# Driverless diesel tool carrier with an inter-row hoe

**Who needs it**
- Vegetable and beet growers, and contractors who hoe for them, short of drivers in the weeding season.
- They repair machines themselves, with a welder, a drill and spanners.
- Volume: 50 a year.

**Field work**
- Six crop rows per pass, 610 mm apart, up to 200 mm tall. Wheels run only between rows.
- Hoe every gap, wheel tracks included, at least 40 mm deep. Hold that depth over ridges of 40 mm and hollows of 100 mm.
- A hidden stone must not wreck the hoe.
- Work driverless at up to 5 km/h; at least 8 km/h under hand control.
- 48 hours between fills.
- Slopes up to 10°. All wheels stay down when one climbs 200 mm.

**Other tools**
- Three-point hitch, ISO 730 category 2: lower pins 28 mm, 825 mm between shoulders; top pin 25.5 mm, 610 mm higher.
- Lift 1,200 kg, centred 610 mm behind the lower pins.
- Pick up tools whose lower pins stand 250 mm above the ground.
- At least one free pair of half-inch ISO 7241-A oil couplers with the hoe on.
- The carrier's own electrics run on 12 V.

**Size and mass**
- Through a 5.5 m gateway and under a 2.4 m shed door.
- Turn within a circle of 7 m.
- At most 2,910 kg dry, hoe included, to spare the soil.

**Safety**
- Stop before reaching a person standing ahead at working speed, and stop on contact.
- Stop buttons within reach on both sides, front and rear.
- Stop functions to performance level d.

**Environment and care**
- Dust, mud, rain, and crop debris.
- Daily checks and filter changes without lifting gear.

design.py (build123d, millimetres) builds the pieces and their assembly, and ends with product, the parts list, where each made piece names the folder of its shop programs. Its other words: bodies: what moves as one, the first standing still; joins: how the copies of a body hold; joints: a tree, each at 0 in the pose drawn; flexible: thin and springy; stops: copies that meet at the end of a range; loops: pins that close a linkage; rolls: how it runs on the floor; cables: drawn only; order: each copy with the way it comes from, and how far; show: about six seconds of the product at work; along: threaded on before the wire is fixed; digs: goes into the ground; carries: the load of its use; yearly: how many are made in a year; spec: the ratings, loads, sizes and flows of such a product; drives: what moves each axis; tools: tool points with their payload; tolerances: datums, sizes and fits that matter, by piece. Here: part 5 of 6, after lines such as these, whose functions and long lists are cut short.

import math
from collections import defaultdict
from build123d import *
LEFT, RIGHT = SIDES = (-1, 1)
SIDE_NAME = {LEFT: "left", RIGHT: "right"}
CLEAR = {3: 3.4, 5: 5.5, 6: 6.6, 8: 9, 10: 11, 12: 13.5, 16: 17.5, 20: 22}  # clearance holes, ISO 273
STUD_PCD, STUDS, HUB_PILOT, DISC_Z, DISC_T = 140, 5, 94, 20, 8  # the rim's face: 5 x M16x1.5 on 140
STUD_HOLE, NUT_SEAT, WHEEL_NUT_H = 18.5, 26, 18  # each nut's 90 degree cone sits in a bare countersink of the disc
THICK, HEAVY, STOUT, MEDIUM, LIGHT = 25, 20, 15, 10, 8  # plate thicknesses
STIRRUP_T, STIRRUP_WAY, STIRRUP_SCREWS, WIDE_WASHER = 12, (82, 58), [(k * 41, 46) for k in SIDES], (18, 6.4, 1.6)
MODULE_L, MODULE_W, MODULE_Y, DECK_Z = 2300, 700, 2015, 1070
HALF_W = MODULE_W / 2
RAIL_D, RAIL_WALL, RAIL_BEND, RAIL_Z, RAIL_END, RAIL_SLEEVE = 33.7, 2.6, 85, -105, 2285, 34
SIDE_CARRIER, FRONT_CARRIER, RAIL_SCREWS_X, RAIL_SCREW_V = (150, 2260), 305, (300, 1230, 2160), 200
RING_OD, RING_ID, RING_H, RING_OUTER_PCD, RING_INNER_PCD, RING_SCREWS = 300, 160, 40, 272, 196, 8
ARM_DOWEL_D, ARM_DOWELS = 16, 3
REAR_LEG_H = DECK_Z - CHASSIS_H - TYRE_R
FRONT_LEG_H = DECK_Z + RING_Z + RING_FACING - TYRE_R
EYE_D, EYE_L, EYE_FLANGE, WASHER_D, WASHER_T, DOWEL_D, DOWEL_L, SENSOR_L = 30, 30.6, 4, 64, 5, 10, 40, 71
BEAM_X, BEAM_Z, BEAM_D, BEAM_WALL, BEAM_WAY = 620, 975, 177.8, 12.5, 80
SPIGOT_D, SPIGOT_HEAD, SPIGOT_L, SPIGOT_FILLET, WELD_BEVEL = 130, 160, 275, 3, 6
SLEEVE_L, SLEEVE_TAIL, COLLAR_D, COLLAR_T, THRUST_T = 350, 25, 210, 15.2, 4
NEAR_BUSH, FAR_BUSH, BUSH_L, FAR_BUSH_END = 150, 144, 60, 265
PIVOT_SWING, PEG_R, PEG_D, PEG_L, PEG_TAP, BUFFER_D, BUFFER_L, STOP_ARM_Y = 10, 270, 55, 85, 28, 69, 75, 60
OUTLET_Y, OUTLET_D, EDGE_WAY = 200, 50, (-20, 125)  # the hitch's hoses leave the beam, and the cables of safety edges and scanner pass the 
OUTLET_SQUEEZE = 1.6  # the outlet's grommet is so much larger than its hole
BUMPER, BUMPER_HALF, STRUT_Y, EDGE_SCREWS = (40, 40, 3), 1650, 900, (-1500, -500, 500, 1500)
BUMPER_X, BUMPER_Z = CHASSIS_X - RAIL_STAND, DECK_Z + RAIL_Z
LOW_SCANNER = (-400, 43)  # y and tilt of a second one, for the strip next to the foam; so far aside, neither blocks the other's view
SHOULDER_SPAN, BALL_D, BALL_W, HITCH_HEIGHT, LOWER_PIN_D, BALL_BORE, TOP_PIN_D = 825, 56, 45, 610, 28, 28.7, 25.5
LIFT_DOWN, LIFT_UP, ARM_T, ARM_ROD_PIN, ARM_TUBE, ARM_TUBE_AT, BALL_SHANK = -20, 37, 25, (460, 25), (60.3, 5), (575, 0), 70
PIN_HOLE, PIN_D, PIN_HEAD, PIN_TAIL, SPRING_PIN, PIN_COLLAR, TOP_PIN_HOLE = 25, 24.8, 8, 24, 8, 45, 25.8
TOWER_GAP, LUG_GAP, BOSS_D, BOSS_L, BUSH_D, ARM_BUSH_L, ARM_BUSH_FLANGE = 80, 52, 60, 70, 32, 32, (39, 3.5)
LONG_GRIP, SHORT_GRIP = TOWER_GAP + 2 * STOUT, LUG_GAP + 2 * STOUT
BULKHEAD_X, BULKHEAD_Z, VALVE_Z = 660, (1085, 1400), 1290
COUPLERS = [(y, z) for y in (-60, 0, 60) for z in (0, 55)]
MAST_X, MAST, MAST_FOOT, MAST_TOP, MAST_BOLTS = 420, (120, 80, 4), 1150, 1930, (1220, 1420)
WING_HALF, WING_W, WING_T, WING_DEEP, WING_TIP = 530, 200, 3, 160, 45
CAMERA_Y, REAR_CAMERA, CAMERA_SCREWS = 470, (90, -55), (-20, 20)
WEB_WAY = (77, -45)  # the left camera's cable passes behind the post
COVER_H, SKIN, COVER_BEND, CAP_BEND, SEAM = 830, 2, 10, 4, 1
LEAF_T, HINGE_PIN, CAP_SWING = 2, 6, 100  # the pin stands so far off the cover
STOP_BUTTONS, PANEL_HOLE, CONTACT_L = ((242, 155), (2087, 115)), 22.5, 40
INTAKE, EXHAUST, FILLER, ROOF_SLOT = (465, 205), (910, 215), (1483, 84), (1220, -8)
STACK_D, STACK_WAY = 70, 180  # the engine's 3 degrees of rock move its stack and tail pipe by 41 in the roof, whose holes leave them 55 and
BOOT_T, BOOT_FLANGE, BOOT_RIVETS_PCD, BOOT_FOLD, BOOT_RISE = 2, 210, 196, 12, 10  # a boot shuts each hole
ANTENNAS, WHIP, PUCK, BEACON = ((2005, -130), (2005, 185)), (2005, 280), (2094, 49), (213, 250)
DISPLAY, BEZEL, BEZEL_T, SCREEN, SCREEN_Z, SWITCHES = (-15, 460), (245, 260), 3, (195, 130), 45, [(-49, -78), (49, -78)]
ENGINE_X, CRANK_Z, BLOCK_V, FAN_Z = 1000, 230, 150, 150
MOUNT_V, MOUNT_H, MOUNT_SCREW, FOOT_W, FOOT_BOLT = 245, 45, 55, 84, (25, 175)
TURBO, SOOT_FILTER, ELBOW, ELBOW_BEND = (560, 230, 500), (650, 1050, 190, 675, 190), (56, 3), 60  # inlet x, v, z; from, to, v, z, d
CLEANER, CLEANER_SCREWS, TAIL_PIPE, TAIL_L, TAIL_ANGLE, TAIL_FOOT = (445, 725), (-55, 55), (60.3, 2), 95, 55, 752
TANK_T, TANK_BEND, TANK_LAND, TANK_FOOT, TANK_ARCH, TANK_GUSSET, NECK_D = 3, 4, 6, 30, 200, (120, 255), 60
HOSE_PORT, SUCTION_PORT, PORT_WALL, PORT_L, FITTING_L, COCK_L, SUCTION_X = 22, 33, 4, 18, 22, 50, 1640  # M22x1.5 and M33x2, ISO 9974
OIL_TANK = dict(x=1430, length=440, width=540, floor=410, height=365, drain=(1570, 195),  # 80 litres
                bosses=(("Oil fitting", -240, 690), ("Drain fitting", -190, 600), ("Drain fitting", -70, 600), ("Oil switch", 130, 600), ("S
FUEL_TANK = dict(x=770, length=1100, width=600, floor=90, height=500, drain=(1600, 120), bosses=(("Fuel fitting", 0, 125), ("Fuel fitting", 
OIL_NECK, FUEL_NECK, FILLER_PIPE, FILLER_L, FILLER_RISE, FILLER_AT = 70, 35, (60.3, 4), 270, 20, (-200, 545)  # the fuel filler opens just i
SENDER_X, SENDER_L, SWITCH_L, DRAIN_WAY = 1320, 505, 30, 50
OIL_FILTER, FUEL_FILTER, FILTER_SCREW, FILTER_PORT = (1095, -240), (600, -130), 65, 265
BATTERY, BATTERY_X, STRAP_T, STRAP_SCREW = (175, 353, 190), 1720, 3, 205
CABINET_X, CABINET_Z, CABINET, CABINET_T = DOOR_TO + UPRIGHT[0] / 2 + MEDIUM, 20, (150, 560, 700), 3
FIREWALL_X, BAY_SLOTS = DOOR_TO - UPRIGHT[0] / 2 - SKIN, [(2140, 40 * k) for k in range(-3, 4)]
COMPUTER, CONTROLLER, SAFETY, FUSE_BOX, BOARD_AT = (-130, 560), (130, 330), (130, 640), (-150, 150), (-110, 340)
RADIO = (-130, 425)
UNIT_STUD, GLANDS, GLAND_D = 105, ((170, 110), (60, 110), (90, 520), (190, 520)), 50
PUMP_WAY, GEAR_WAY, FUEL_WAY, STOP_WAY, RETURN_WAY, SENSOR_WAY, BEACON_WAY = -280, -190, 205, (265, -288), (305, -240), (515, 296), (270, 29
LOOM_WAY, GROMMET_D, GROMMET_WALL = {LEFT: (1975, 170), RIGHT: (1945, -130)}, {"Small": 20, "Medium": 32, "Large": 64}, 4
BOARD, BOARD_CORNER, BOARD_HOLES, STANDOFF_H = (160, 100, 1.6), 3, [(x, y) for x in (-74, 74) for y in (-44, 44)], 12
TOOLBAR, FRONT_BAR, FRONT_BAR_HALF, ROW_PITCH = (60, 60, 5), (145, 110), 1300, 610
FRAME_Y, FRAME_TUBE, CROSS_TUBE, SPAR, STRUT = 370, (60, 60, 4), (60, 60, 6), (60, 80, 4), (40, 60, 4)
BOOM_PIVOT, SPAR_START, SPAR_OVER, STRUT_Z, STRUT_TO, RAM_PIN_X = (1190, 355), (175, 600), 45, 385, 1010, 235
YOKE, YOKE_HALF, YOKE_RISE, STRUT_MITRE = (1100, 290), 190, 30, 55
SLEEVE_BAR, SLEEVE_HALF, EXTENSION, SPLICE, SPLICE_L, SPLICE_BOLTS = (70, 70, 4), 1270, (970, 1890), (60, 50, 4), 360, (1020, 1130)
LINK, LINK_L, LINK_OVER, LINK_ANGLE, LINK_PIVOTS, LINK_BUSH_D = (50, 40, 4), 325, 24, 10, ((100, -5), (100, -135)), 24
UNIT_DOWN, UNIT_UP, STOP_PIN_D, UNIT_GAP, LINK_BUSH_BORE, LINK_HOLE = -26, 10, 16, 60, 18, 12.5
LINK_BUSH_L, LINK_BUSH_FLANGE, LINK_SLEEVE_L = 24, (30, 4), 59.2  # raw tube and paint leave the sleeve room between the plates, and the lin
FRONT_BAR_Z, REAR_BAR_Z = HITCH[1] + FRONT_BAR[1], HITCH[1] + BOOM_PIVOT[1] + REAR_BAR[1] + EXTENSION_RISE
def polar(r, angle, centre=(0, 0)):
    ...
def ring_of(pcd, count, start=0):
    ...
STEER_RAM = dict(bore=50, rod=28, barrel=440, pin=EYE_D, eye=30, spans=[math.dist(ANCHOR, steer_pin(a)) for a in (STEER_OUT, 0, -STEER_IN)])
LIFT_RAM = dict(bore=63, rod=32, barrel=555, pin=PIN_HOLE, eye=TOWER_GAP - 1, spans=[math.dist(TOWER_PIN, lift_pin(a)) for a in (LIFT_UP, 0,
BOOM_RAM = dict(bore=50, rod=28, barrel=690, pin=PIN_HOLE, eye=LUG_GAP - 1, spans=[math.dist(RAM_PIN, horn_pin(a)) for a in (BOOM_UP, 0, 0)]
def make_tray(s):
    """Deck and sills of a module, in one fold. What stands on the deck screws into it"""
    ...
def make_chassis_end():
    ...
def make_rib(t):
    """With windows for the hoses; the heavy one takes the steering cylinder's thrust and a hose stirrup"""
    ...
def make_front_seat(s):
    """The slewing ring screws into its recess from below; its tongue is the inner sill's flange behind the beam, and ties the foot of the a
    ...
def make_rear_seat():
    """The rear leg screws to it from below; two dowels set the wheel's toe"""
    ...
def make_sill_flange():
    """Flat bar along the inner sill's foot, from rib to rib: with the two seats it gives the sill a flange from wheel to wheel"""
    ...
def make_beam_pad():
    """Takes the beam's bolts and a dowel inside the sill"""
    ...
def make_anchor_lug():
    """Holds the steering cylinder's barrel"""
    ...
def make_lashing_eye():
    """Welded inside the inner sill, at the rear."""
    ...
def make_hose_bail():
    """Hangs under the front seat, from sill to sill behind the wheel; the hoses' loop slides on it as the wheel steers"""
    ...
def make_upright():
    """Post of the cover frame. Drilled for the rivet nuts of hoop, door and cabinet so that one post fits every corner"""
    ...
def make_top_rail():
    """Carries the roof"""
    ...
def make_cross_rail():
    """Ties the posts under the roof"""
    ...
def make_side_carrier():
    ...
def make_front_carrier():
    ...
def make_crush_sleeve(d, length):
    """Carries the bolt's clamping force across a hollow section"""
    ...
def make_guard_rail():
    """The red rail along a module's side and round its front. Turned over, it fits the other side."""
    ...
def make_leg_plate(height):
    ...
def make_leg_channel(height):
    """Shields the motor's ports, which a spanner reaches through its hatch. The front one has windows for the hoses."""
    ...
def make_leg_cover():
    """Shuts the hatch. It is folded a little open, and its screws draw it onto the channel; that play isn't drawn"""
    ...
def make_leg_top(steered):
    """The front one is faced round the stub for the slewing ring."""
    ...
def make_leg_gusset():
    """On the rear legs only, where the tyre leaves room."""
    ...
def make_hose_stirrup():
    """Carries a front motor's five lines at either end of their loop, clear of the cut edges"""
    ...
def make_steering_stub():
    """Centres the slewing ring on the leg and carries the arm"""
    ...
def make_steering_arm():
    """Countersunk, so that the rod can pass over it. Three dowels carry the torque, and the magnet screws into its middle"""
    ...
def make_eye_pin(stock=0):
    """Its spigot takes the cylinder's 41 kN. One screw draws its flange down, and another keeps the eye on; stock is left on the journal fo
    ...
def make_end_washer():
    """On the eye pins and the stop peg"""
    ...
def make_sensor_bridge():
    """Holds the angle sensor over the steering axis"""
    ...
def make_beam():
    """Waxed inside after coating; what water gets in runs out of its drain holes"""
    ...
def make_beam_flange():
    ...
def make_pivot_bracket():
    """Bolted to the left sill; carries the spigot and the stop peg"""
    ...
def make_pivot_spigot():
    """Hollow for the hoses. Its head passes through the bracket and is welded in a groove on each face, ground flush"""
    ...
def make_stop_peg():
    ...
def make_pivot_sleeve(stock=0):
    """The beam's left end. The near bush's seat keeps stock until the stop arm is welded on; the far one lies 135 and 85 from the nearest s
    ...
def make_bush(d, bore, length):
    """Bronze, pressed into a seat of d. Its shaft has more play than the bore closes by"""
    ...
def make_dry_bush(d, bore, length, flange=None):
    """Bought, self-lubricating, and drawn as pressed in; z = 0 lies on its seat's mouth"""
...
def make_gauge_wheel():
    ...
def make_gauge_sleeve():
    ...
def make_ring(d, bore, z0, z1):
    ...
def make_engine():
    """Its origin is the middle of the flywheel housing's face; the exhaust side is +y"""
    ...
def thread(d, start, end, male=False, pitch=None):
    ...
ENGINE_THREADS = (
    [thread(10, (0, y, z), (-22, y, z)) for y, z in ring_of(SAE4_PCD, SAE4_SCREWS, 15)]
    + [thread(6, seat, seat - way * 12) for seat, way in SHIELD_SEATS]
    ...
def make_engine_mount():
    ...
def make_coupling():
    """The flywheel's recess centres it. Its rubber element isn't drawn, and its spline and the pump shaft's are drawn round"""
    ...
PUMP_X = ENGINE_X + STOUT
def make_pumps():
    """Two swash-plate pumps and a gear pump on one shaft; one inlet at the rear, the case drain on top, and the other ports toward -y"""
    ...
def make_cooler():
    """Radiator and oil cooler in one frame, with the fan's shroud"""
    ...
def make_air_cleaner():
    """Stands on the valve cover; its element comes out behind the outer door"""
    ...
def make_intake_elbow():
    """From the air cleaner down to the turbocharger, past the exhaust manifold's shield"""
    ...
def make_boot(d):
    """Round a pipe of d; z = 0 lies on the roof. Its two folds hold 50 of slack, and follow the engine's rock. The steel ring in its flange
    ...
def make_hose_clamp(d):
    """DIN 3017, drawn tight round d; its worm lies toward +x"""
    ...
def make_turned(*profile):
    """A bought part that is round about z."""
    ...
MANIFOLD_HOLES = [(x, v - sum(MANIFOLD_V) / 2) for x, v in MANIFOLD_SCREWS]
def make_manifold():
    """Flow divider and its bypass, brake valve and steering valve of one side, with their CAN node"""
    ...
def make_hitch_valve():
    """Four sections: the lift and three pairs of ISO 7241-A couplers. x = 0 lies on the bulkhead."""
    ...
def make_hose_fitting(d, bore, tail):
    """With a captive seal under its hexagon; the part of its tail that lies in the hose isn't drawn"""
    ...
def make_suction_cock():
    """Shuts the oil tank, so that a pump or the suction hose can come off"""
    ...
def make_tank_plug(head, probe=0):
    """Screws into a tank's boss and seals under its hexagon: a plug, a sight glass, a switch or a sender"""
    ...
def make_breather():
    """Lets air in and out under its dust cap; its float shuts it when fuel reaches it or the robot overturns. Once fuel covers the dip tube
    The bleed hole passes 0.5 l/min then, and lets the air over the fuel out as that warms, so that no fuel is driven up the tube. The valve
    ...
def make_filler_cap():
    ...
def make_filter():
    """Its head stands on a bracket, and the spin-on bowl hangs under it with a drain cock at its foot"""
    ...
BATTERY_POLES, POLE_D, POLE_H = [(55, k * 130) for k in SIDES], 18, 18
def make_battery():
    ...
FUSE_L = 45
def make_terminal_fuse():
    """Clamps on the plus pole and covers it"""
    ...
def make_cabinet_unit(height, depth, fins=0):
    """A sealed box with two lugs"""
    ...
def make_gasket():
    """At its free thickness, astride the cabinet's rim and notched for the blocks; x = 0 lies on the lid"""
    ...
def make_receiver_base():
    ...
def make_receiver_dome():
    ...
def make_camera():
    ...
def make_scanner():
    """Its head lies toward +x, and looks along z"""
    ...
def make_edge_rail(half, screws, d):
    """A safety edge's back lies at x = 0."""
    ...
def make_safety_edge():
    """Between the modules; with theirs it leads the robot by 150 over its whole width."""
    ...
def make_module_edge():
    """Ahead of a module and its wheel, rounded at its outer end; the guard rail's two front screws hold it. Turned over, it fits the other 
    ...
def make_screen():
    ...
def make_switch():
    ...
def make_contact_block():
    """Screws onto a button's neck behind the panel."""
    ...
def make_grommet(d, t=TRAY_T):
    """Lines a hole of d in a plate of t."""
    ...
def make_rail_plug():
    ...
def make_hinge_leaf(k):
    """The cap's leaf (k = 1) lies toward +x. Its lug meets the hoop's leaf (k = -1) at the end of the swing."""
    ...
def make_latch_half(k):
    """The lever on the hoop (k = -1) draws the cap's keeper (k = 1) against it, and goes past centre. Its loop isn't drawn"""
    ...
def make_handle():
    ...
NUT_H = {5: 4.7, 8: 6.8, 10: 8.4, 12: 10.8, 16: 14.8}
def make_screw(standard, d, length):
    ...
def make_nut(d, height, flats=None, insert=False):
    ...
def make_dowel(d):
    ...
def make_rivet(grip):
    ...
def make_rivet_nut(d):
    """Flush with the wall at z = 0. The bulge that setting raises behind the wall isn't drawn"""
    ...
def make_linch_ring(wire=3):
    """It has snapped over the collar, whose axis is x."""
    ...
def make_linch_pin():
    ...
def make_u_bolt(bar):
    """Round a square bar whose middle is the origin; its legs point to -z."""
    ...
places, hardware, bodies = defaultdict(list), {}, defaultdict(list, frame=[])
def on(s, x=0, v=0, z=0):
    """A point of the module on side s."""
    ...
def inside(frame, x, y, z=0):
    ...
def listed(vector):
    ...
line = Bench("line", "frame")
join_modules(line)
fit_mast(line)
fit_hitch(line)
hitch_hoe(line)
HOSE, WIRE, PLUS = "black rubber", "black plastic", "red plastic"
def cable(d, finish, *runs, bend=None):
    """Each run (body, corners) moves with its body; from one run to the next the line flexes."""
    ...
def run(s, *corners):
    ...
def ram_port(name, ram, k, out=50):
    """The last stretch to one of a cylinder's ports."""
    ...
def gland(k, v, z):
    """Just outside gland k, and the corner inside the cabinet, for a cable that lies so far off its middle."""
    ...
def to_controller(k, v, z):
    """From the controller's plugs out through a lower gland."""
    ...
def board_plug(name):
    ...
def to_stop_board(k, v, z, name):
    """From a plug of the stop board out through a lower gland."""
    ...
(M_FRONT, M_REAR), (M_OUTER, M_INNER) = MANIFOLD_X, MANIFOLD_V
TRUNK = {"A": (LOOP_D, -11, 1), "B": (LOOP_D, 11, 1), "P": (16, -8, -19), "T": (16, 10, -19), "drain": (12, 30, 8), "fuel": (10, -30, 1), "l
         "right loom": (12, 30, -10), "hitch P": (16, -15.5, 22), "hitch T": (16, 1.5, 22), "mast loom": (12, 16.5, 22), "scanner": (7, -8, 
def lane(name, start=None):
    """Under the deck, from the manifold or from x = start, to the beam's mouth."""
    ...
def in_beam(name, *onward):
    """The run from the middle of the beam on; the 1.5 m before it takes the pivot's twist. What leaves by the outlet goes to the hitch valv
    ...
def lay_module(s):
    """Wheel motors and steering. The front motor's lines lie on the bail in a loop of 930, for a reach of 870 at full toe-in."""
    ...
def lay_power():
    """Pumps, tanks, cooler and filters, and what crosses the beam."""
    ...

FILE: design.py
def lay_cabinet():
    """Battery, looms, antennas, display and switches, and the wiring between the cabinet's units."""
    pole_x, pole_z, side_v = BATTERY_X + BATTERY_POLES[0][0], STRAP_T + BATTERY[2] + POLE_H, FUSE_BOX[0] + 92
    minus, plus = BATTERY_POLES[1][1], BATTERY_POLES[0][1]
    cable(12, PLUS, run(LEFT, (pole_x, plus, pole_z + 4), (pole_x, plus, 290), (1360, plus, 290), (1300, -310, 290), (800, -310, 290), (800, -240, 290)))
    cable(12, WIRE, run(LEFT, (pole_x, minus, pole_z), (pole_x, minus, 290), (PUMP_X, minus, 290)))
    before_wall = FIREWALL_X - 35
    for finish, v, x, slot in ((PLUS, plus, FUSE_L, (-11, -5)), (WIRE, minus, POLE_D / 2, (-11, 6))):
        outside, corner = gland(1, *slot)
        cable(9, finish, run(LEFT, (pole_x + x, v, pole_z - POLE_H / 2), (1850, v, pole_z - POLE_H / 2), (before_wall, *outside[1:]), corner, (corner[0], side_v, corner[2])))
    pumps = [[(x, v, CRANK_Z + 105), (x, 45, CRANK_Z + 105)] for x, v in ((1340, 80), (1180, 95))]
    engine, (_, v, z) = [(1320, 110, 365), (1150, 60, 520), (ENGINE_X - 115, 60, 520)], OIL_TANK["bosses"][3]
    switch = [(1350, v, 350), (1350, v, z), (OIL_TANK["x"] - TANK_T - PORT_L - SWITCH_L, v, z)]
    for slot, end in zip(((0, 12), (7, 7), (14, -2), (4, -3)), (*pumps, engine, switch)):  # swash plates, engine and oil switch
        start = to_controller(1, *slot)
        cable(6, WIRE, run(LEFT, *start[:2], (before_wall, *start[-1][1:]), (before_wall, *end[0][1:]), *end))
    hole_x, hole_v = LOOM_WAY[LEFT]
    for name, slot in (("right loom", (12, -3)), ("mast loom", (-2.5, 9))):
        start, rest = to_controller(0, *slot), lane(name, 1800)
        cable(TRUNK[name][0], WIRE, run(LEFT, *start, (*start[-1][:2], rest[0][2]), *rest), in_beam(name))
    start = to_controller(0, -13, -3)
    cable(8, WIRE, run(LEFT, *start[:2], (hole_x + 4, *start[-1][1:]), (hole_x + 4, start[-1][1], -45), (1780, 30, -45), (M_REAR, 30, -45)))
    for k, spot in enumerate((*ANTENNAS, WHIP, PUCK)):
        outside, corner = gland(2, 7 * k - 12, 6 * k - 6)
        x, z = outside[0] + 6 * k, 778 - 8 * k
        end = [(corner[0], 0, corner[2]), (corner[0], 0, RADIO[1]), (corner[0], RADIO[0] + 92, RADIO[1])] if spot == WHIP else [(corner[0], COMPUTER[0] + 92, corner[2])]
        cable(5, WIRE, run(LEFT, (*spot, COVER_H - 14), (*spot, z), (x, outside[1], z), (x, *outside[1:]), corner, *end))
    x, z = CABINET_X + 55, RADIO[1] - 12
    cable(6, WIRE, run(LEFT, (x, RADIO[0] + 92, z), (x, 12, z), (x, 12, SAFETY[1] + 30), (x, SAFETY[0] - 92, SAFETY[1] + 30)))
    start = to_stop_board(1, 9, -11, "engine")
    cable(5, WIRE, run(LEFT, *start[:-1], (before_wall, *start[-1][1:]), (before_wall, 100, 378), (1320, 100, 378), (1150, 48, 520), (ENGINE_X - 115, 48, 520)))  # the engine's run line

    def from_cap(d, plug, k, way, slot, inside_cabinet):
        """Past the cap's hinges and round the cabinet, to a gland."""
        (_, v, z), by_hinges, level, (outside, corner) = plug, 30 - HALF_W, 750 - 8 * k, gland(way, *slot)
        x = outside[0] - 10
        cable(d, WIRE, ("left rear cap", run(LEFT, plug, (2228, v, z), (2228, -180, level - 200), (2228, by_hinges + 30, level - 200))[1]),
              run(LEFT, (2170, by_hinges, level), (2080, by_hinges, level), (2030, -250, level), (x, -250, level), (x, *outside[1:]), *inside_cabinet(*corner)))

    v, z = DISPLAY
    reset, isolator = ((MODULE_L - CONTACT_L, v + a, z + b) for a, b in SWITCHES)
    from_cap(7, (MODULE_L - 40, v, z + SCREEN_Z), 0, 2, (3, -13), lambda x, v, z: [(x, v, z), (x, COMPUTER[0] + 92, z)])
    from_cap(4, reset, 1, 3, (-12, -6), lambda x, v, z: [(x, v, z), (x, v, SAFETY[1] - 45)])
    from_cap(4, (*isolator[:2], isolator[2] - 8), 2, 2, (12, -6), lambda x, v, z: [(x + 75, v, z), (x + 75, -80, FUSE_BOX[1] + 30), (x + 13, -80, FUSE_BOX[1] + 30)])
    riser, low, high = FUSE_BOX[0] - 115, FUSE_BOX[1] + 40, COMPUTER[1] - 70
    cable(6, PLUS, run(LEFT, *[(CABINET_X + 60, *spot) for spot in ((FUSE_BOX[0] - 92, low), (riser, low), (riser, high), (COMPUTER[0] - 92, high))]))
    cable(6, PLUS, run(LEFT, (CABINET_X + 50, side_v, 195), (CABINET_X + 50, -10, 195), (CABINET_X + 50, -10, 260), (CABINET_X + 50, CONTROLLER[0] - 92, 260)))
    cable(6, WIRE, run(LEFT, (CABINET_X + 50, COMPUTER[0] + 92, 475), (CABINET_X + 50, 55, 475), (CABINET_X + 50, 55, CONTROLLER[1] + 110)))
    cable(6, WIRE, run(LEFT, (CABINET_X + 50, 140, SAFETY[1] - 45), (CABINET_X + 50, 140, CONTROLLER[1] + 110)))
    for name in ("supply", "controller", "loads"):
        x, v, z = board_plug(name)
        end = (v, FUSE_BOX[1] + 60) if name == "supply" else (CONTROLLER[0] - 92, z)
        cable(6, PLUS if name == "supply" else WIRE, run(LEFT, (x, v, z), (CABINET_X + 60, v, z), (CABINET_X + 60, *end)))
    x, v, z = board_plug("safety")
    cable(7, WIRE, run(LEFT, (x, v, z), (CABINET_X + 115, v, z), (CABINET_X + 115, SAFETY[0] - 60, SAFETY[1]), (CABINET_X + CABINET_T + 70, SAFETY[0] - 60, SAFETY[1])))


def lay_stops():
    """Stop buttons, safety edges and scanner; beacon, fuel pump and level sender."""
    back, ((front_x, front_z), (rear_x, rear_z)), (hole_x, hole_v) = SKIN + CONTACT_L - HALF_W, STOP_BUTTONS, STOP_WAY
    front = [(front_x, back, front_z), (front_x, hole_v, front_z), (hole_x, hole_v, 40), (hole_x, hole_v, -50)]
    cabinet = to_stop_board(0, 1, -13, "front stop")
    x, v = LOOM_WAY[LEFT][0] + 10, cabinet[-1][1]
    cable(5, WIRE, run(LEFT, *front, (2025, hole_v, -50), (2025, v - 40, -28), (x, v, -28), (x, *cabinet[-1][1:]), *cabinet[-2::-1]))
    cabinet = to_stop_board(1, 0, -13, "rear stop")
    cable(5, WIRE, run(LEFT, (rear_x, back, rear_z), (rear_x, hole_v, rear_z), (1975, hole_v, 75), (1975, *cabinet[-1][1:]), *cabinet[-2::-1]))
    cable(5, WIRE, run(RIGHT, *front, (1300, hole_v, -50), (1300, M_OUTER, -50)))

    edge, (way_x, way_z) = BUMPER_X - BUMPER[0] / 2, (BEAM_X + EDGE_WAY[0], BEAM_Z + EDGE_WAY[1])
    y, z = STRUT_Y - 15, BUMPER_Z + 38
    to_edges = [(way_x, 270, way_z), (way_x, y, way_z), (edge + 60, y, z), (edge, y, z)]
    plug, behind = inside(Pos(BUMPER_X, 0, BUMPER_Z) * scanner_seat(), -25, 50, 25), BUMPER_X + BUMPER[0] / 2 + 4
    to_scanner = [(way_x - 6, 280, way_z - 3), (way_x - 6, y - 8, way_z - 3), (behind, y - 8, BUMPER_Z), (behind, 110, BUMPER_Z), (plug.X, 110, plug.Z), tuple(plug)]
    low = inside(Pos(BUMPER_X, LOW_SCANNER[0], BUMPER_Z) * scanner_seat(LOW_SCANNER[1]), -25, -50, 25)
    cable(5, WIRE, ("frame", [plug, Vector(plug.X, -110, plug.Z), Vector(behind, -110, BUMPER_Z), Vector(behind, -290, BUMPER_Z), Vector(low.X, -290, low.Z), low]))
    for name, (x, v), slot, onward in (("scanner", (1957, 160), (0, 8), to_scanner), ("edges", (1970, 147), (8, -4), to_edges)):
        (outside, corner), rest = gland(3, *slot), lane(name, 1800)
        cable(TRUNK[name][0], WIRE, run(LEFT, (*corner[:2], SAFETY[1] - 45), corner, (x, *outside[1:]), (x, v, 400), (x, v, rest[0][2]), *rest), in_beam(name, *onward))
    for s in SIDES:  # a loop of 400 takes the left module's swing of 100 each way
        y, rail = s * (BUMPER_HALF - 150), BUMPER_X - RAIL_SLEEVE / 2
        cable(5, WIRE, ("frame", [Vector(edge, y, BUMPER_Z - 38), Vector(edge + 30, y, BUMPER_Z - 38), Vector(edge + 30, y, BUMPER_Z - 120)]),
              run(s, (rail + 27, 300, RAIL_Z - 120), (rail + 27, 300, RAIL_Z - 38), (rail, 300, RAIL_Z - 38)))

    (x, v), top = LOOM_WAY[RIGHT], FUEL_TANK["floor"] + FUEL_TANK["height"] + TANK_T + PORT_L + SWITCH_L
    stop = [(rear_x, back, rear_z), (rear_x, v, rear_z), (x + 3, v, rear_z)]
    sender = [(SENDER_X, 0, top), (SENDER_X, 0, top + 30), (x - 3, v, top + 30)]
    for start, lie in ((stop, 30), (sender, 55)):
        cable(5, WIRE, run(RIGHT, *start, (*start[-1][:2], -45), (start[-1][0], lie, -45), (M_REAR, lie, -45)))
    cable(5, WIRE, run(RIGHT, (*BEACON, COVER_H - 14), (*BEACON, 120), (*BEACON_WAY, 60), (*BEACON_WAY, -54), (400, 305, -54), (1425, 305, -54), (1425, M_INNER, -54)))
    x, v, top = hole_x + 3, hole_v + 8, FILTER_PORT + 35
    cable(5, WIRE, run(RIGHT, (*FUEL_FILTER, top), (*FUEL_FILTER, top + 30), (x, v, top + 30), (x, v, -50), (1280, v, -50), (1280, M_OUTER, -50)))


def lay_hitch():
    """Two hoses and the position sensor's cable to each lift cylinder and to the boom's; receiver and cameras."""
    fixed = lambda *corners: ("frame", [Vector(corner) for corner in corners])
    top = VALVE_Z + 90
    for k, (d, finish, aside) in enumerate(((12, HOSE, -20), (12, HOSE, 20), (5, WIRE, -42))):
        for s in SIDES:
            port, y, x = ram_port(f"{SIDE_NAME[s]} lift", LIFT_RAM, k, 10), OUTLET_Y + 55 + 30 * s, 610 + s * aside
            z, turn = port[1][0].Z + 8, port[1][0].X + 60
            round_mast = [(315, y, z), (315, -290, z), (turn, -290, z), (turn, -370, z)] if s == LEFT else [(turn, y, z), (turn, 370, z)]
            cable(d, finish, fixed((x, y, top), (x, y, z), *round_mast), port)
        barrel, (corner, port) = ram_port("boom", BOOM_RAM, k, (60, 84, 44)[k])
        x, lie = (780, 800, 762)[k], (110, 94, 124)[k]
        if finish == HOSE:
            y, z = OUTLET_Y + COUPLERS[k][0], VALVE_Z + COUPLERS[k][1]
            start = [(BULKHEAD_X + 60, y, z), (x, y, z), (x, y, 1200)]
        else:
            start = [(640, 160, top), (640, 160, top + 45), (x, 160, top + 45), (x, 160, 1200)]
        cable(d, finish, fixed(*start), ("top link", [Vector(x + run_on, lie, 1000 + 20 * k) for run_on in (140, 160)]),
              ("hoe", [Vector(1110, lie, 1180), Vector(1110, lie, corner.Z), Vector(1250, lie, corner.Z)]), (barrel, [corner + Vector(-45, 35, 0), corner, port]))
    rise = lambda k, x, y: [(575 + 14 * k, 100 + 10 * k, top), (575 + 14 * k, 100 + 10 * k, 1430), (x, y, 1580)]
    behind, eye = MAST_X + WEB_WAY[0], MAST_TOP + WEB_WAY[1]
    cable(7, WIRE, fixed(*rise(0, MAST_X, 90), (MAST_X, 90, MAST_TOP)))
    cable(7, WIRE, fixed(*rise(1, MAST_X, 110), (MAST_X, 110, eye), (MAST_X, CAMERA_Y - 34, eye)))
    cable(7, WIRE, fixed(*rise(2, behind, 120), (behind, 120, eye), (behind, -120, eye), (MAST_X, -220, eye), (MAST_X, 34 - CAMERA_Y, eye)))
    cable(7, WIRE, fixed(*rise(3, 560, 130), (560, REAR_CAMERA[0], 1750), (560, REAR_CAMERA[0], MAST_TOP + REAR_CAMERA[1] - 34)))


for s in SIDES:
    lay_module(s)
lay_power()
lay_cabinet()
lay_stops()
lay_hitch()


# ---------------------------------------------------------------- the list of pieces

S235, S355, DC01, STAINLESS = "mild steel S235", "structural steel S355", "steel DC01", "stainless steel 304"
BRONZE, ALLOY, WEAR, ACETAL = "phosphor bronze", "alloy steel 42CrMo4", "wear steel 450 HB", "acetal (POM)"
WHITE, GREY, DARK, BLACK = "#ecebf0 paint", "#4a4452 paint", "#2c2932 paint", "black paint"
RED, BLUE, ORANGE, ZINC = "#9a2834 paint", "#2f86e0 paint", "#f06c14 paint", "zinc steel"
WHEEL = "wheel: tyre 320/65 R16 on a rim W10x16 with conical nut seats"
MOTOR = "radial piston hydraulic wheel motor, 450 cm3, 400 bar, with bearings, brake and speed sensor"
SLEWING_RING = "four-point slewing ring bearing 300 x 160 x 40, sealed"
STEERING_CYLINDER = "hydraulic cylinder 50/28 x 277, 210 bar, with holding valves and sealed self-lubricating eyes"
LIFT_CYLINDER = "hydraulic cylinder 63/32 x 439, 210 bar, with holding valve, position sensor, a sealed self-lubricating eye and a two-hole fork"
BOOM_CYLINDER = "hydraulic cylinder 50/28 x 192, long body, 210 bar, with holding valve, 110 bar push relief, position sensor and self-lubricating eyes"
SAFETY_EDGE, MODULE_EDGE = (f"pressure-sensitive foam bumper {length} x 100 x 185 on its aluminium rail, 8k2" for length in (2 * BUMPER_HALF, MODULE_W))
PRECLEANER, GNSS = "cyclone pre-cleaner, 70 mm, with its band clamp", "twin-antenna RTK GNSS receiver, 12 V 8 W"
COUPLER, GAUGE_WHEEL = "quick coupler ISO 7241-A, half inch, M20x1.5", "gauge wheel 280 x 80 with ball bearings"
HINGE, LATCH = f"stainless butt hinge 46 x 50 with a stop at {CAP_SWING} degrees", "stainless over-centre draw latch 80 mm with its keeper"
LINCH_PIN = "linch pin clip 8 mm with its sprung ring"
STUD = [(0, -14), (8, -14), (8, 0)]
STUD_THREAD, NECK_THREAD = [thread(16, (0, 0, 0), (0, 0, -14), True, 1.5)], [thread(22, (0, 0, 0), (0, 0, -22), True, 1.5)]
PORT_THREAD = [thread(HOSE_PORT, (0, 0, 0), (0, 0, -PORT_L), True, 1.5)]


def made(material, finish, *names):
    return {name: {"folder": name.lower().replace(" ", "_"), "material": material, "finish": finish} for name in names}


def bought(name, material, finish, grams, threads=()):
    return {"bought": name, "material": material, "finish": finish, "grams": grams, **({"threads": threads} if threads else {})}


def tank_flow(medium, s, tank):
    """From the filler to the fitting that feeds the pumps or the engine."""
    if tank is OIL_TANK:
        inlet, outlet, bore = (*FILLER, tank["floor"] + tank["height"] + 10), (SUCTION_X, 0, tank["floor"]), 24
    else:
        x, z = polar(FILLER_L, FILLER_RISE, (tank["x"] + tank["length"] + TANK_T, FILLER_AT[1]))
        inlet, outlet, bore = (x, FILLER_AT[0], z), (tank["x"] - TANK_T / 2, *tank["bosses"][0][1:]), 5
    return {"of": medium, "bar": 0.1, "in": listed(on(s, *inlet)), "out": listed(on(s, *outlet)), "bore": bore}


def copies(piece, shape):
    return [place * shape for place in places[piece]]


if __name__ == "__main__":
    assembly = Compound(children=[
        *copies("Left tray", make_tray(LEFT)),  # Left tray
        *copies("Right tray", make_tray(RIGHT)),  # Right tray
        *copies("Chassis end", make_chassis_end()),  # Chassis end
        *copies("Upright", make_upright()),  # Upright
        *copies("Top rail", make_top_rail()),  # Top rail
        *copies("Cross rail", make_cross_rail()),  # Cross rail
        *copies("Side carrier", make_side_carrier()),  # Side carrier
        *copies("Front carrier", make_front_carrier()),  # Front carrier
        *copies("Front leg channel", make_leg_channel(FRONT_LEG_H)),  # Front leg channel
        *copies("Rear leg channel", make_leg_channel(REAR_LEG_H)),  # Rear leg channel
        *copies("Leg cover", make_leg_cover()),  # Leg cover
        *copies("Hose bail", make_hose_bail()),  # Hose bail
        *copies("Sensor bridge", make_sensor_bridge()),  # Sensor bridge
        *copies("Mast post", make_mast_post()),  # Mast post
        *copies("Mast sleeve", make_crush_sleeve(16, MAST[1])),  # Mast sleeve
        *copies("Scanner pad", make_scanner_pad()),  # Scanner pad
        *copies("Low scanner pad", make_scanner_pad(LOW_SCANNER[1])),  # Low scanner pad
        *copies("Mast wing", make_mast_wing()),  # Mast wing
        *copies("Mast web", make_mast_web()),  # Mast web
        *copies("Front engine foot", make_engine_foot("Front")),  # Front engine foot
        *copies("Rear engine foot", make_engine_foot("Rear")),  # Rear engine foot
        *copies("Oil tank shell", make_tank_shell(OIL_TANK, LEFT)),  # Oil tank shell
        *copies("Oil tank lid", make_tank_lid(OIL_TANK)),  # Oil tank lid
        *copies("Oil tank front", make_tank_end(OIL_TANK, LEFT, True)),  # Oil tank front
        *copies("Oil tank back", make_tank_end(OIL_TANK, LEFT, False)),  # Oil tank back
        *copies("Fuel tank shell", make_tank_shell(FUEL_TANK, RIGHT)),  # Fuel tank shell
        *copies("Fuel tank lid", make_tank_lid(FUEL_TANK)),  # Fuel tank lid
        *copies("Fuel tank front", make_tank_end(FUEL_TANK, RIGHT, True)),  # Fuel tank front
        *copies("Fuel tank back", make_tank_end(FUEL_TANK, RIGHT, False)),  # Fuel tank back
        *copies("Oil tank gusset", make_tank_gusset(OIL_TANK)),  # Oil tank gusset
        *copies("Fuel tank gusset", make_tank_gusset(FUEL_TANK)),  # Fuel tank gusset
        *copies("Tank boss", make_tank_boss(HOSE_PORT)),  # Tank boss
        *copies("Suction boss", make_tank_boss(SUCTION_PORT)),  # Suction boss
        *copies("Filler pipe", make_filler_pipe()),  # Filler pipe
        *copies("Battery tray", make_battery_tray()),  # Battery tray
        *copies("Battery strap", make_battery_strap()),  # Battery strap
        *copies("Rib", make_rib(MEDIUM)),  # Rib
        *copies("Anchor rib", make_rib(HEAVY)),  # Anchor rib
        *copies("Front seat", make_front_seat(LEFT)),  # Front seat
        *copies("Right front seat", make_front_seat(RIGHT)),  # Right front seat
        *copies("Rear seat", make_rear_seat()),  # Rear seat
        *copies("Sill flange", make_sill_flange()),  # Sill flange
        *copies("Beam pad", make_beam_pad()),  # Beam pad
        *copies("Anchor lug", make_anchor_lug()),  # Anchor lug
        *copies("Lashing eye", make_lashing_eye()),  # Lashing eye
        *copies("Front leg plate", make_leg_plate(FRONT_LEG_H)),  # Front leg plate
        *copies("Rear leg plate", make_leg_plate(REAR_LEG_H)),  # Rear leg plate
        *copies("Front leg top", make_leg_top(True)),  # Front leg top
        *copies("Rear leg top", make_leg_top(False)),  # Rear leg top
        *copies("Leg gusset", make_leg_gusset()),  # Leg gusset
        *copies("Steering stub", make_steering_stub()),  # Steering stub
        *copies("Steering arm", make_steering_arm()),  # Steering arm
        *copies("Beam", make_beam()),  # Beam
        *copies("Beam flange", make_beam_flange()),  # Beam flange
        *copies("Pivot bracket", make_pivot_bracket()),  # Pivot bracket
        *copies("Pivot spigot", make_pivot_spigot()),  # Pivot spigot
        *copies("Stop peg", make_stop_peg()),  # Stop peg
        *copies("Pivot sleeve", make_pivot_sleeve()),  # Pivot sleeve
        *copies("Keeper spacer", make_keeper(COLLAR_D + 2, HEAVY)),  # Keeper spacer
        *copies("Keeper", make_keeper(BEAM_D + 6, STOUT)),  # Keeper
        *copies("Stop arm", make_stop_arm()),  # Stop arm
        *copies("Tower plate", make_tower_plate()),  # Tower plate
        *copies("Mast plate", make_mast_plate()),  # Mast plate
        *copies("Mast boss", make_mast_boss()),  # Mast boss
        *copies("Bulkhead", make_bulkhead()),  # Bulkhead
        *copies("Bumper", make_bumper()),  # Bumper
        *copies("Bumper strut", make_bumper_strut()),  # Bumper strut
        *copies("Lift arm", make_lift_arm()),  # Lift arm
        *copies("Arm boss", make_arm_boss()),  # Arm boss
        *copies("Pin collar", make_pin_collar(TOP_PIN_HOLE)),  # Pin collar
        *copies("Arm tube", make_arm_tube()),  # Arm tube
        *copies("Pump plate", make_pump_plate()),  # Pump plate
        *copies("Baffle", make_baffle()),  # Baffle
        *copies("Guard rail", make_guard_rail()),  # Guard rail
        *copies("Rail sleeve", make_crush_sleeve(8, RAIL_SLEEVE)),  # Rail sleeve
        *copies("Cabinet hanger", make_cabinet_hanger()),  # Cabinet hanger
        *copies("Lid block", make_lid_block()),  # Lid block
        *copies("End washer", make_end_washer()),  # End washer
        *copies("Hose stirrup", make_hose_stirrup()),  # Hose stirrup
        *copies("Left front hoop", make_hoop(LEFT, True)),  # Left front hoop
        *copies("Right front hoop", make_hoop(RIGHT, True)),  # Right front hoop
        *copies("Left front cap", make_front_cap(LEFT)),  # Left front cap
        *copies("Right front cap", make_front_cap(RIGHT)),  # Right front cap
        *copies("Left roof", make_roof(LEFT)),  # Left roof
        *copies("Right roof", make_roof(RIGHT)),  # Right roof
        *copies("Door", make_door()),  # Door
        *copies("Cooler surround", make_cooler_surround()),  # Cooler surround
        *copies("Firewall", make_firewall()),  # Firewall
        *copies("Cabinet", make_cabinet()),  # Cabinet
        *copies("Cabinet end", make_cabinet_end()),  # Cabinet end
        *copies("Cabinet lid", make_cabinet_lid()),  # Cabinet lid
        *copies("Left rear hoop", make_hoop(LEFT, False)),  # Left rear hoop
        *copies("Right rear hoop", make_hoop(RIGHT, False)),  # Right rear hoop
        *copies("Left rear cap", make_rear_cap(LEFT)),  # Left rear cap
        *copies("Right rear cap", make_rear_cap(RIGHT)),  # Right rear cap
        *copies("Near pivot bush", make_bush(NEAR_BUSH, SPIGOT_D, BUSH_L)),  # Near pivot bush
        *copies("Far pivot bush", make_bush(FAR_BUSH, SPIGOT_D, BUSH_L)),  # Far pivot bush
        *copies("Thrust washer", make_thrust_washer()),  # Thrust washer
        *copies("Keeper liner", make_keeper(BEAM_D + 6, THRUST_T)),  # Keeper liner
        *copies("Link sleeve", make_link_sleeve()),  # Link sleeve
        *copies("Eye pin", make_eye_pin()),  # Eye pin
        *copies("Long pin", make_pin(PIN_D, LONG_GRIP)),  # Long pin
        *copies("Short pin", make_pin(PIN_D, SHORT_GRIP)),  # Short pin
        *copies("Top pin", make_pin(TOP_PIN_D, SHORT_GRIP)),  # Top pin
        *copies("Mast pin", make_mast_pin()),  # Mast pin
        *copies("Lower pin", make_pin(LOWER_PIN_D, SHORT_GRIP)),  # Lower pin
        *copies("Tail pipe", make_tail_pipe()),  # Tail pipe
        *copies("Heat shield", make_heat_shield()),  # Heat shield
        *copies("Bezel", make_bezel()),  # Bezel
        *copies("Stop board", make_stop_board()),  # Stop board
        *copies("Front toolbar", make_cross_tube(TOOLBAR, FRONT_BAR_HALF)),  # Front toolbar
        *copies("Post", make_mitred_tube(FRAME_TUBE, POST_L)),  # Post
        *copies("Head tube", make_cross_tube(CROSS_TUBE, HEAD_HALF)),  # Head tube
        *copies("Spar", make_spar()),  # Spar
        *copies("Strut", make_mitred_tube(STRUT, STRUT_TO - STRUT_FROM, end=-STRUT_MITRE)),  # Strut
        *copies("Yoke", make_mitred_tube(FRAME_TUBE, 2 * YOKE_HALF, YOKE_RISE / 2, -YOKE_RISE / 2)),  # Yoke
        *copies("Yoke horn", make_mitred_tube(FRAME_TUBE, YOKE_L, YOKE_RISE / 2, YOKE_RISE)),  # Yoke horn
        *copies("Yoke gusset", make_yoke_gusset()),  # Yoke gusset
        *copies("Lower collar", make_pin_collar(BALL_BORE)),  # Lower collar
        *copies("Lower lug", make_lower_lug()),  # Lower lug
        *copies("Top lug", make_top_lug()),  # Top lug
        *copies("Boom tube", make_cross_tube(CROSS_TUBE, BOOM_HALF)),  # Boom tube
        *copies("Boom plate", make_boom_plate()),  # Boom plate
        *copies("Horn plate", make_horn_plate()),  # Horn plate
        *copies("Boom pad", make_boom_pad()),  # Boom pad
        *copies("Rear toolbar", make_rear_toolbar()),  # Rear toolbar
        *copies("Toolbar extension", make_spliced_tube(TOOLBAR, *EXTENSION)),  # Toolbar extension
        *copies("Splice block", make_spliced_tube(SPLICE, SLEEVE_HALF - SPLICE_L, SLEEVE_HALF)),  # Splice block
        *copies("Splice strap", make_splice_strap()),  # Splice strap
        *copies("Extension sleeve", make_crush_sleeve(12, TOOLBAR[1])),  # Extension sleeve
        *copies("Splice sleeve", make_crush_sleeve(12, SPLICE[1])),  # Splice sleeve
        *copies("Head plate", make_head_plate()),  # Head plate
        *copies("Head pad", make_head_pad()),  # Head pad
        *copies("Stop pin", make_stop_pin()),  # Stop pin
        *copies("Link", make_link()),  # Link
        *copies("Carrier plate", make_carrier_plate()),  # Carrier plate
        *copies("Tail", make_tail()),  # Tail

        *copies("Tine socket", make_tine_socket()),  # Tine socket
        *copies("Front stem", make_stem(FRONT_BAR_Z)),  # Front stem
        *copies("Rear stem", make_stem(REAR_BAR_Z)),  # Rear stem
        *copies("Front tine", make_tine(FRONT_BAR_Z)),  # Front tine
        *copies("Rear tine", make_tine(REAR_BAR_Z)),  # Rear tine
        *copies("Tine shoe", make_tine_shoe()),  # Tine shoe
        *copies("Share", make_share()),  # Share
        *copies("Tyre", make_tyre()),  # Tyre
        *copies("Rim", make_rim()),  # Rim
        *copies("Motor case", make_motor_case()),  # Motor case
        *copies("Motor hub", make_motor_hub()),  # Motor hub
        *copies("Wheel nut", make_wheel_nut()),  # Wheel nut
        *copies("Outer slewing ring", make_outer_ring()),  # Outer slewing ring
        *copies("Inner slewing ring", make_inner_ring()),  # Inner slewing ring
        *copies("Steering barrel", make_barrel(STEER_RAM)),  # Steering barrel
        *copies("Steering rod", make_piston_rod(STEER_RAM)),  # Steering rod
        *copies("Lift barrel", make_barrel(LIFT_RAM)),  # Lift barrel
        *copies("Lift rod", make_piston_rod(LIFT_RAM, fork=True)),  # Lift rod
        *copies("Boom barrel", make_barrel(BOOM_RAM)),  # Boom barrel
        *copies("Boom rod", make_piston_rod(BOOM_RAM)),  # Boom rod
        *copies("Angle magnet", make_turned((0, -12), (4, -12), (4, 0), (12, 0), (12, 12, -1), (0, 12))),  # Angle magnet
        *copies("Angle sensor", make_turned((0, -SENSOR_L), (9, -SENSOR_L), (9, 0), (14, 0), (14, 10), (7, 10), (7, 28), (0, 28))),  # Angle sensor
        *copies("Manifold", make_manifold()),  # Manifold
        *copies("Engine", make_engine()),  # Engine
        *copies("Engine mount", make_engine_mount()),  # Engine mount
        *copies("Coupling", make_coupling()),  # Coupling
        *copies("Pumps", make_pumps()),  # Pumps
        *copies("Cooler", make_cooler()),  # Cooler
        *copies("Air cleaner", make_air_cleaner()),  # Air cleaner
        *copies("Intake elbow", make_intake_elbow()),  # Intake elbow
        *copies("Hose clamp", make_hose_clamp(ELBOW[0])),  # Hose clamp
        *copies("Intake boot", make_boot(STACK_D)),  # Intake boot
        *copies("Exhaust boot", make_boot(TAIL_PIPE[0])),  # Exhaust boot
        *copies("Intake boot clamp", make_hose_clamp(STACK_D + 2 * BOOT_T)),  # Intake boot clamp
        *copies("Exhaust boot clamp", make_hose_clamp(TAIL_PIPE[0] + 2 * BOOT_T)),  # Exhaust boot clamp
        *copies("Precleaner bowl", make_turned((35, 5), (40, 5), (40, 22), (68, 28, 5), (72, 125), (69, 125), (65, 32), (35, 32))),  # Precleaner bowl
        *copies("Precleaner cap", make_turned((0, 125), (86, 125), (86, 150, 10), (20, 162), (0, 162))),  # Precleaner cap
        *copies("Oil filter", make_filter()),  # Oil filter
        *copies("Fuel filter", make_filter()),  # Fuel filter
        *copies("Oil filler neck", make_ring(NECK_D, NECK_D - 8, 0, OIL_NECK)),  # Oil filler neck
        *copies("Fuel filler neck", make_ring(NECK_D, NECK_D - 8, 0, FUEL_NECK)),  # Fuel filler neck
        *copies("Filler cap", make_filler_cap()),  # Filler cap
        *copies("Fuel cap", make_filler_cap()),  # Fuel cap
        *copies("Breather", make_breather()),  # Breather
        *copies("Battery", make_battery()),  # Battery
        *copies("Terminal fuse", make_terminal_fuse()),  # Terminal fuse
        *copies("Navigation computer", make_cabinet_unit(200, 70, 9)),  # Navigation computer
        *copies("Valve controller", make_cabinet_unit(220, 70, 9)),  # Valve controller
        *copies("Safety controller", make_cabinet_unit(90, 70)),  # Safety controller
        *copies("Fuse box", make_cabinet_unit(120, 70)),  # Fuse box
        *copies("Radio receiver", make_cabinet_unit(42, 70)),  # Radio receiver
        *copies("Standoff", make_ring(4.2, 3, 0, STANDOFF_H)),  # Standoff
        *copies("Stud", make_turned((0, 0), (2.5, 0), (2.5, 15, -0.6), (0, 15))),  # Stud
        *copies("Gasket", make_gasket()),  # Gasket
        *copies("Gland", make_turned((19, -14), (GLAND_D / 2, -14), (GLAND_D / 2, 0), (31, 0), (31, 26, 6), (19, 26))),  # Gland
        *copies("Gland nut", make_nut(GLAND_D, 8, 60)),  # Gland nut
        *copies("Stop collar", make_ring(72, PANEL_HOLE, 0, 2)),  # Stop collar
        *copies("Stop button", make_turned((0, -22), (11, -22), (11, 0), (15, 0), (15, 18), (20, 20), (20, 32, 8), (0, 32))),  # Stop button
        *copies("Selector switch", make_switch()),  # Selector switch
        *copies("Contact block", make_contact_block()),  # Contact block
        *copies("Stub antenna", make_turned(*STUD, (18, 0), (17, 88, 6), (0, 88))),  # Stub antenna
        *copies("Whip antenna", make_turned(*STUD, (14, 0), (12, 25), (5, 35), (4, 260, 2), (0, 260))),  # Whip antenna
        *copies("Puck antenna", make_turned(*STUD, (32, 0), (32, 12, 8), (0, 12))),  # Puck antenna
        *copies("Beacon", make_turned(*STUD, (22, 0), (22, 30), (19, 30), (19, 130, 10), (0, 130))),  # Beacon
        *copies("Panel nut", make_nut(16, 8)),  # Panel nut
        *copies("Screen", make_screen()),  # Screen
        *copies("Small grommet", make_grommet(GROMMET_D["Small"])),  # Small grommet
        *copies("Medium grommet", make_grommet(GROMMET_D["Medium"])),  # Medium grommet
        *copies("Large grommet", make_grommet(GROMMET_D["Large"])),  # Large grommet
        *copies("Web grommet", make_grommet(GROMMET_D["Small"], WING_T)),  # Web grommet
        *copies("Firewall grommet", make_grommet(GROMMET_D["Large"], SKIN)),  # Firewall grommet
        *copies("Beam grommet", make_grommet(OUTLET_D + OUTLET_SQUEEZE, BEAM_WALL + 5)),  # Beam grommet
        *copies("Wide washer", make_ring(*WIDE_WASHER[:2], 0, WIDE_WASHER[2])),  # Wide washer
        *copies("Fuel fitting", make_hose_fitting(HOSE_PORT, 6, 10)),  # Fuel fitting
        *copies("Oil fitting", make_hose_fitting(HOSE_PORT, 15, 22)),  # Oil fitting
        *copies("Suction fitting", make_suction_cock()),  # Suction fitting
        *copies("Drain fitting", make_hose_fitting(HOSE_PORT, 10, 16)),  # Drain fitting
        *copies("Drain plug", make_tank_plug(0)),  # Drain plug
        *copies("Sight glass", make_tank_plug(12)),  # Sight glass
        *copies("Oil switch", make_tank_plug(SWITCH_L, 30)),  # Oil switch
        *copies("Level sender", make_tank_plug(SWITCH_L, SENDER_L - PORT_L)),  # Level sender
        *copies("Rail plug", make_rail_plug()),  # Rail plug
        *copies("Grease nipple", make_turned((1, -7), (4, -7), (4, 0), (5, 0), (5, 4), (2.2, 5), (2.2, 7), (3.2, 9), (1, 11))),  # Grease nipple
        *copies("Hoop leaf", make_hinge_leaf(-1)),  # Hoop leaf
        *copies("Cap leaf", make_hinge_leaf(1)),  # Cap leaf
        *copies("Latch", make_latch_half(-1)),  # Latch
        *copies("Latch keeper", make_latch_half(1)),  # Latch keeper
        *copies("Rivet nut M6", make_rivet_nut(6)),  # Rivet nut M6
        *copies("Rivet nut M8", make_rivet_nut(8)),  # Rivet nut M8
        *copies("Dowel", make_dowel(DOWEL_D)),  # Dowel
        *copies("Arm dowel", make_dowel(ARM_DOWEL_D)),  # Arm dowel
        *copies("Handle", make_handle()),  # Handle
        *copies("Stop buffer", make_ring(BUFFER_D, PEG_D - 2, 0, BUFFER_L)),  # Stop buffer
        *copies("Safety edge", make_safety_edge()),  # Safety edge
        *copies("Edge rail", make_edge_rail(BUMPER_HALF, EDGE_SCREWS, 6)),  # Edge rail
        *copies("Module edge", make_module_edge()),  # Module edge
        *copies("Module edge rail", make_edge_rail(HALF_W, (-RAIL_SCREW_V, RAIL_SCREW_V), CLEAR[8])),  # Module edge rail
        *copies("Receiver base", make_receiver_base()),  # Receiver base
        *copies("Receiver dome", make_receiver_dome()),  # Receiver dome
        *copies("Camera", make_camera()),  # Camera
        *copies("Laser scanner", make_scanner()),  # Laser scanner
        *copies("Hitch valve", make_hitch_valve()),  # Hitch valve
        *copies("Coupler", make_turned((6, -14), (10, -14), (10, 0), (15, 0), (15, 25), (18, 25), (18, 60), (6, 60))),  # Coupler
        *copies("Dust cap", make_turned((18, 45), (22, 45), (22, 72, 4), (0, 72), (0, 60), (18, 60))),  # Dust cap
        *copies("Ball end", make_ball_end()),  # Ball end
        *copies("Top link", make_top_link()),  # Top link
        *copies("Arm bush", make_dry_bush(BUSH_D, PIN_HOLE, ARM_BUSH_L, ARM_BUSH_FLANGE)),  # Arm bush
        *copies("Rod bush", make_dry_bush(BUSH_D, PIN_HOLE, ARM_T)),  # Rod bush
        *copies("Spar bush", make_dry_bush(BUSH_D, PIN_HOLE, SPAR[0])),  # Spar bush
        *copies("Link bush", make_dry_bush(LINK_BUSH_D, LINK_BUSH_BORE, LINK_BUSH_L, LINK_BUSH_FLANGE)),  # Link bush
        *copies("Spring pin", make_ring(SPRING_PIN, 5, -PIN_COLLAR / 2, PIN_COLLAR / 2)),  # Spring pin
        *copies("Linch pin", make_linch_pin()),  # Linch pin
        *copies("Linch ring", make_linch_ring()),  # Linch ring
        *copies("Gauge wheel", make_gauge_wheel()),  # Gauge wheel
        *copies("Gauge sleeve", make_gauge_sleeve()),  # Gauge sleeve
        *copies("Small U bolt", make_u_bolt(TOOLBAR)),  # Small U bolt
        *copies("Large U bolt", make_u_bolt(SLEEVE_BAR)),  # Large U bolt
        *copies("Button screw M5x10", make_screw("ISO7380", 5, 10)),  # Button screw M5x10
        *copies("Button screw M6x12", make_screw("ISO7380", 6, 12)),  # Button screw M6x12
        *copies("Button screw M6x16", make_screw("ISO7380", 6, 16)),  # Button screw M6x16
        *copies("Button screw M6x20", make_screw("ISO7380", 6, 20)),  # Button screw M6x20
        *copies("Button screw M8x20", make_screw("ISO7380", 8, 20)),  # Button screw M8x20
        *copies("Button screw M8x50", make_screw("ISO7380", 8, 50)),  # Button screw M8x50
        *copies("Cap screw M6x12", make_screw("ISO4762", 6, 12)),  # Cap screw M6x12
        *copies("Cap screw M8x60", make_screw("ISO4762", 8, 60)),  # Cap screw M8x60
        *copies("Cap screw M10x25", make_screw("ISO4762", 10, 25)),  # Cap screw M10x25
        *copies("Cap screw M12x30", make_screw("ISO4762", 12, 30)),  # Cap screw M12x30
        *copies("Cap screw M12x35", make_screw("ISO4762", 12, 35)),  # Cap screw M12x35
        *copies("Cap screw M12x40", make_screw("ISO4762", 12, 40)),  # Cap screw M12x40
        *copies("Countersunk screw M10x30", make_screw("ISO10642", 10, 30)),  # Countersunk screw M10x30
        *copies("Countersunk screw M12x45", make_screw("ISO10642", 12, 45)),  # Countersunk screw M12x45
        *copies("Hex bolt M6x12", make_screw("ISO4017", 6, 12)),  # Hex bolt M6x12
        *copies("Hex bolt M8x12", make_screw("ISO4017", 8, 12)),  # Hex bolt M8x12
        *copies("Hex bolt M8x16", make_screw("ISO4017", 8, 16)),  # Hex bolt M8x16
        *copies("Hex bolt M8x20", make_screw("ISO4017", 8, 20)),  # Hex bolt M8x20
        *copies("Hex bolt M8x25", make_screw("ISO4017", 8, 25)),  # Hex bolt M8x25
        *copies("Hex bolt M8x35", make_screw("ISO4017", 8, 35)),  # Hex bolt M8x35
        *copies("Hex bolt M10x30", make_screw("ISO4017", 10, 30)),  # Hex bolt M10x30
        *copies("Hex bolt M12x30", make_screw("ISO4017", 12, 30)),  # Hex bolt M12x30
        *copies("Hex bolt M12x40", make_screw("ISO4017", 12, 40)),  # Hex bolt M12x40
        *copies("Hex bolt M12x90", make_screw("ISO4017", 12, 90)),  # Hex bolt M12x90
        *copies("Hex bolt M12x130", make_screw("ISO4017", 12, 130)),  # Hex bolt M12x130
        *copies("Hex bolt M16x25", make_screw("ISO4017", 16, 25)),  # Hex bolt M16x25
        *copies("Hex bolt M16x45", make_screw("ISO4017", 16, 45)),  # Hex bolt M16x45
        *copies("Hex bolt M16x120", make_screw("ISO4017", 16, 120)),  # Hex bolt M16x120
        *copies("Hex bolt M16x140", make_screw("ISO4017", 16, 140)),  # Hex bolt M16x140
        *copies("Hex bolt M20x50", make_screw("ISO4017", 20, 50)),  # Hex bolt M20x50
        *copies("Hex bolt M20x90", make_screw("ISO4017", 20, 90)),  # Hex bolt M20x90
        *copies("Lock nut M5", make_nut(5, NUT_H[5], insert=True)),  # Lock nut M5
        *copies("Lock nut M8", make_nut(8, NUT_H[8], insert=True)),  # Lock nut M8
        *copies("Lock nut M10", make_nut(10, NUT_H[10], insert=True)),  # Lock nut M10
        *copies("Lock nut M12", make_nut(12, NUT_H[12], insert=True)),  # Lock nut M12
        *copies("Lock nut M16", make_nut(16, NUT_H[16], insert=True)),  # Lock nut M16
        *copies("Pan screw M3x6", make_screw("ISO7045", 3, 6)),  # Pan screw M3x6
        *copies("Rivet 4x4", make_rivet(4)),  # Rivet 4x4
        *copies("Rivet 4x5", make_rivet(5)),  # Rivet 4x5
        *copies("Set screw M8x12", make_screw("ISO4026", 8, 12)),  # Set screw M8x12
    ])

UNITS, RUN = range(1, 8), 1500
product = {
    "name": "Field robot with inter-row hoe",
    "yearly": 50,
    "pieces": {
        **made(S235, DARK, "Left tray", "Right tray", "Chassis end", "Upright", "Top rail", "Cross rail", "Side carrier", "Front carrier", "Front leg channel",
               "Rear leg channel", "Sensor bridge", "Mast post", "Mast sleeve", "Scanner pad", "Low scanner pad", "Mast wing", "Mast web", "Front engine foot", "Rear engine foot",
               "Oil tank shell", "Oil tank lid", "Oil tank front", "Oil tank back", "Fuel tank shell", "Fuel tank lid", "Fuel tank front", "Fuel tank back",
               "Oil tank gusset", "Fuel tank gusset", "Tank boss", "Suction boss", "Battery tray", "Battery strap", "Hose bail", "Filler pipe"),
        **made(S355, DARK, "Rib", "Anchor rib", "Front seat", "Rear seat", "Beam pad", "Anchor lug", "Front leg plate", "Rear leg plate", "Front leg top", "Rear leg top",
               "Leg gusset", "Steering stub", "Steering arm", "Beam", "Beam flange", "Pivot bracket", "Pivot spigot", "Stop peg", "Pivot sleeve", "Keeper spacer",
               "Keeper", "Stop arm", "Tower plate", "Mast plate", "Bulkhead", "Bumper", "Bumper strut", "Lift arm", "Arm boss", "Pin collar", "Arm tube", "Pump plate",
               "Right front seat", "Lashing eye", "Mast boss"),
        **made(DC01, DARK, "Leg cover", "Firewall"),
        **made(S235, S235, "Baffle"),
        **made(S235, RED, "Guard rail", "Rail sleeve"),
        **made(S235, WHITE, "Cabinet hanger", "Lid block"),
        **made(S355, ZINC, "End washer"),
        **made(ACETAL, "black plastic", "Hose stirrup"),
        **made(DC01, WHITE, "Left front hoop", "Right front hoop", "Left front cap", "Right front cap", "Left roof", "Right roof", "Door", "Cooler surround", "Cabinet",
               "Cabinet end", "Cabinet lid"),
        **made(DC01, GREY, "Left rear hoop", "Right rear hoop", "Left rear cap", "Right rear cap"),
        **made(BRONZE, BRONZE, "Near pivot bush", "Far pivot bush", "Thrust washer", "Keeper liner"),
        **made(ALLOY, ZINC, "Link sleeve", "Eye pin", "Long pin", "Short pin", "Top pin", "Lower pin", "Mast pin"),
        **made(STAINLESS, "dark grey steel", "Tail pipe"),
        **made(STAINLESS, STAINLESS, "Bezel", "Heat shield"),
        **made("FR4", "green plastic", "Stop board"),
        **made(S355, BLUE, "Front toolbar", "Post", "Head tube", "Spar", "Strut", "Yoke", "Yoke horn", "Lower collar", "Lower lug", "Top lug", "Boom tube", "Boom plate",
               "Horn plate", "Boom pad", "Rear toolbar", "Toolbar extension", "Splice block", "Extension sleeve", "Splice sleeve", "Yoke gusset", "Splice strap"),
        **made(S355, ORANGE, "Head plate", "Head pad", "Stop pin", "Link", "Carrier plate", "Tail", "Tine socket", "Front stem", "Rear stem"),
        **made(S355, BLACK, "Tine shoe"),
        **made(WEAR, BLACK, "Front tine", "Rear tine", "Share"),
        **made(S355, DARK, "Sill flange"),
        "Tyre": bought(WHEEL, "rubber", "#2a2628 rubber", 36000),
        "Rim": bought(WHEEL, "steel", "#8a1c24 paint", 17000),
        "Motor case": bought(MOTOR, "cast iron", BLACK, 36000),
        "Motor hub": bought(MOTOR, "steel", BLACK, 9000, [thread(16, (x, y, HUB_FACE), (x, y, HUB_FACE + 30), True, 1.5) for x, y in ring_of(STUD_PCD, STUDS)]),
        "Wheel nut": bought("conical collar wheel nut M16x1.5, class 10", "steel", ZINC, 50, [thread(16, (0, 0, -NUT_CONE), (0, 0, WHEEL_NUT_H), False, 1.5)]),
        "Outer slewing ring": bought(SLEWING_RING, "steel", "blackened steel", 7200),
        "Inner slewing ring": bought(SLEWING_RING, "steel", "blackened steel", 5800, [thread(12, (x, y, 0), (x, y, 28)) for x, y in ring_of(RING_INNER_PCD, RING_SCREWS)]),
        "Steering barrel": bought(STEERING_CYLINDER, "steel", BLACK, 5500),
        "Steering rod": bought(STEERING_CYLINDER, "steel", "chrome", 3000),
        "Lift barrel": bought(LIFT_CYLINDER, "steel", BLACK, 8500),
        "Lift rod": bought(LIFT_CYLINDER, "steel", "chrome", 8560),
        "Boom barrel": bought(BOOM_CYLINDER, "steel", BLUE, 8000),
        "Boom rod": bought(BOOM_CYLINDER, "steel", "chrome", 5500),
        "Angle magnet": bought("position magnet on an M8 stud", "stainless steel", STAINLESS, 45, [thread(8, (0, 0, 0), (0, 0, -12), True)]),
        "Angle sensor": bought("Hall angle sensor M18x1, 360 degrees, CAN, 12 V 0.3 W", "stainless steel", STAINLESS, 110, [thread(18, (0, 0, 0), (0, 0, -SENSOR_L), True, 1)]),
        "Manifold": bought("hydraulic manifold, 420 bar, with flow divider and its bypass, relief, dump, brake and steering valves and CAN node, 12 V 60 W", "ductile iron", BLACK, 44000, [thread(8, (x, y, 0), (x, y, -20)) for x, y in MANIFOLD_HOLES]),
        "Engine": bought("diesel engine, 4 cylinders, 2.6 l, 53 kW, with lagged particle filter, starter, 14 V 90 A alternator and a controller with a wired run input", "cast iron", "#3c4a5a paint", 272000, ENGINE_THREADS),
        "Engine mount": bought("flanged rubber engine mount M12, 150 kg", "steel", "black rubber", 550, [thread(12, (0, 0, MOUNT_H), (0, 0, MOUNT_H - 25))]),
        "Coupling": bought("flexible flywheel coupling SAE J620 size 8, SAE B 13 tooth spline", "steel", "blackened steel", 5600),
        "Pumps": bought("pump stack SAE B: 2 x 28 cm3 axial piston, 400 bar, and 14 cm3 gear pump, 210 bar", "cast iron", BLACK, 62000),
        "Cooler": bought("radiator and oil cooler with fan shroud", "aluminium", "aluminium", 32000),
        "Air cleaner": bought("dry air cleaner, 6 inch, with its bracket", "PP", "black plastic", 3000),
        "Intake elbow": bought("aramid-reinforced silicone elbow, 50 mm, to 250 C", "silicone", "black rubber", 190),
        "Hose clamp": bought("worm-drive hose clamp DIN 3017, 50 to 70", "stainless steel", STAINLESS, 30),
        "Intake boot": bought("convoluted boot for a 70 mm pipe in a hole of 180, with a steel ring in its flange", "rubber EPDM", "black rubber", 200),
        "Exhaust boot": bought("convoluted glass-fabric exhaust boot to 650 C for a 60 mm pipe in a hole of 180, with a stainless ring in its flange", "glass fabric", "#8c8890 fabric", 180),
        "Intake boot clamp": bought("worm-drive hose clamp DIN 3017, 60 to 80", "stainless steel", STAINLESS, 33),
        "Exhaust boot clamp": bought("worm-drive hose clamp DIN 3017, 50 to 70", "stainless steel", STAINLESS, 30),
        "Precleaner bowl": bought(PRECLEANER, "PC", "#d8d0d4 plastic", 300),
        "Precleaner cap": bought(PRECLEANER, "PP", "#3a3550 plastic", 350),
        "Oil filter": bought("spin-on hydraulic return filter, 10 micron, with its bracket", "aluminium", "white paint", 3400),
        "Fuel filter": bought("fuel filter and water separator with bracket, shut-off cock, drain and a lift pump that shuts the line when it is off, 12 V 24 W", "aluminium", "white paint", 3000),
        "Oil filler neck": bought("weld-on filler neck M60x2, 70 high", S235, DARK, 385, [thread(NECK_D, (0, 0, OIL_NECK - 15), (0, 0, OIL_NECK), True, 2)]),
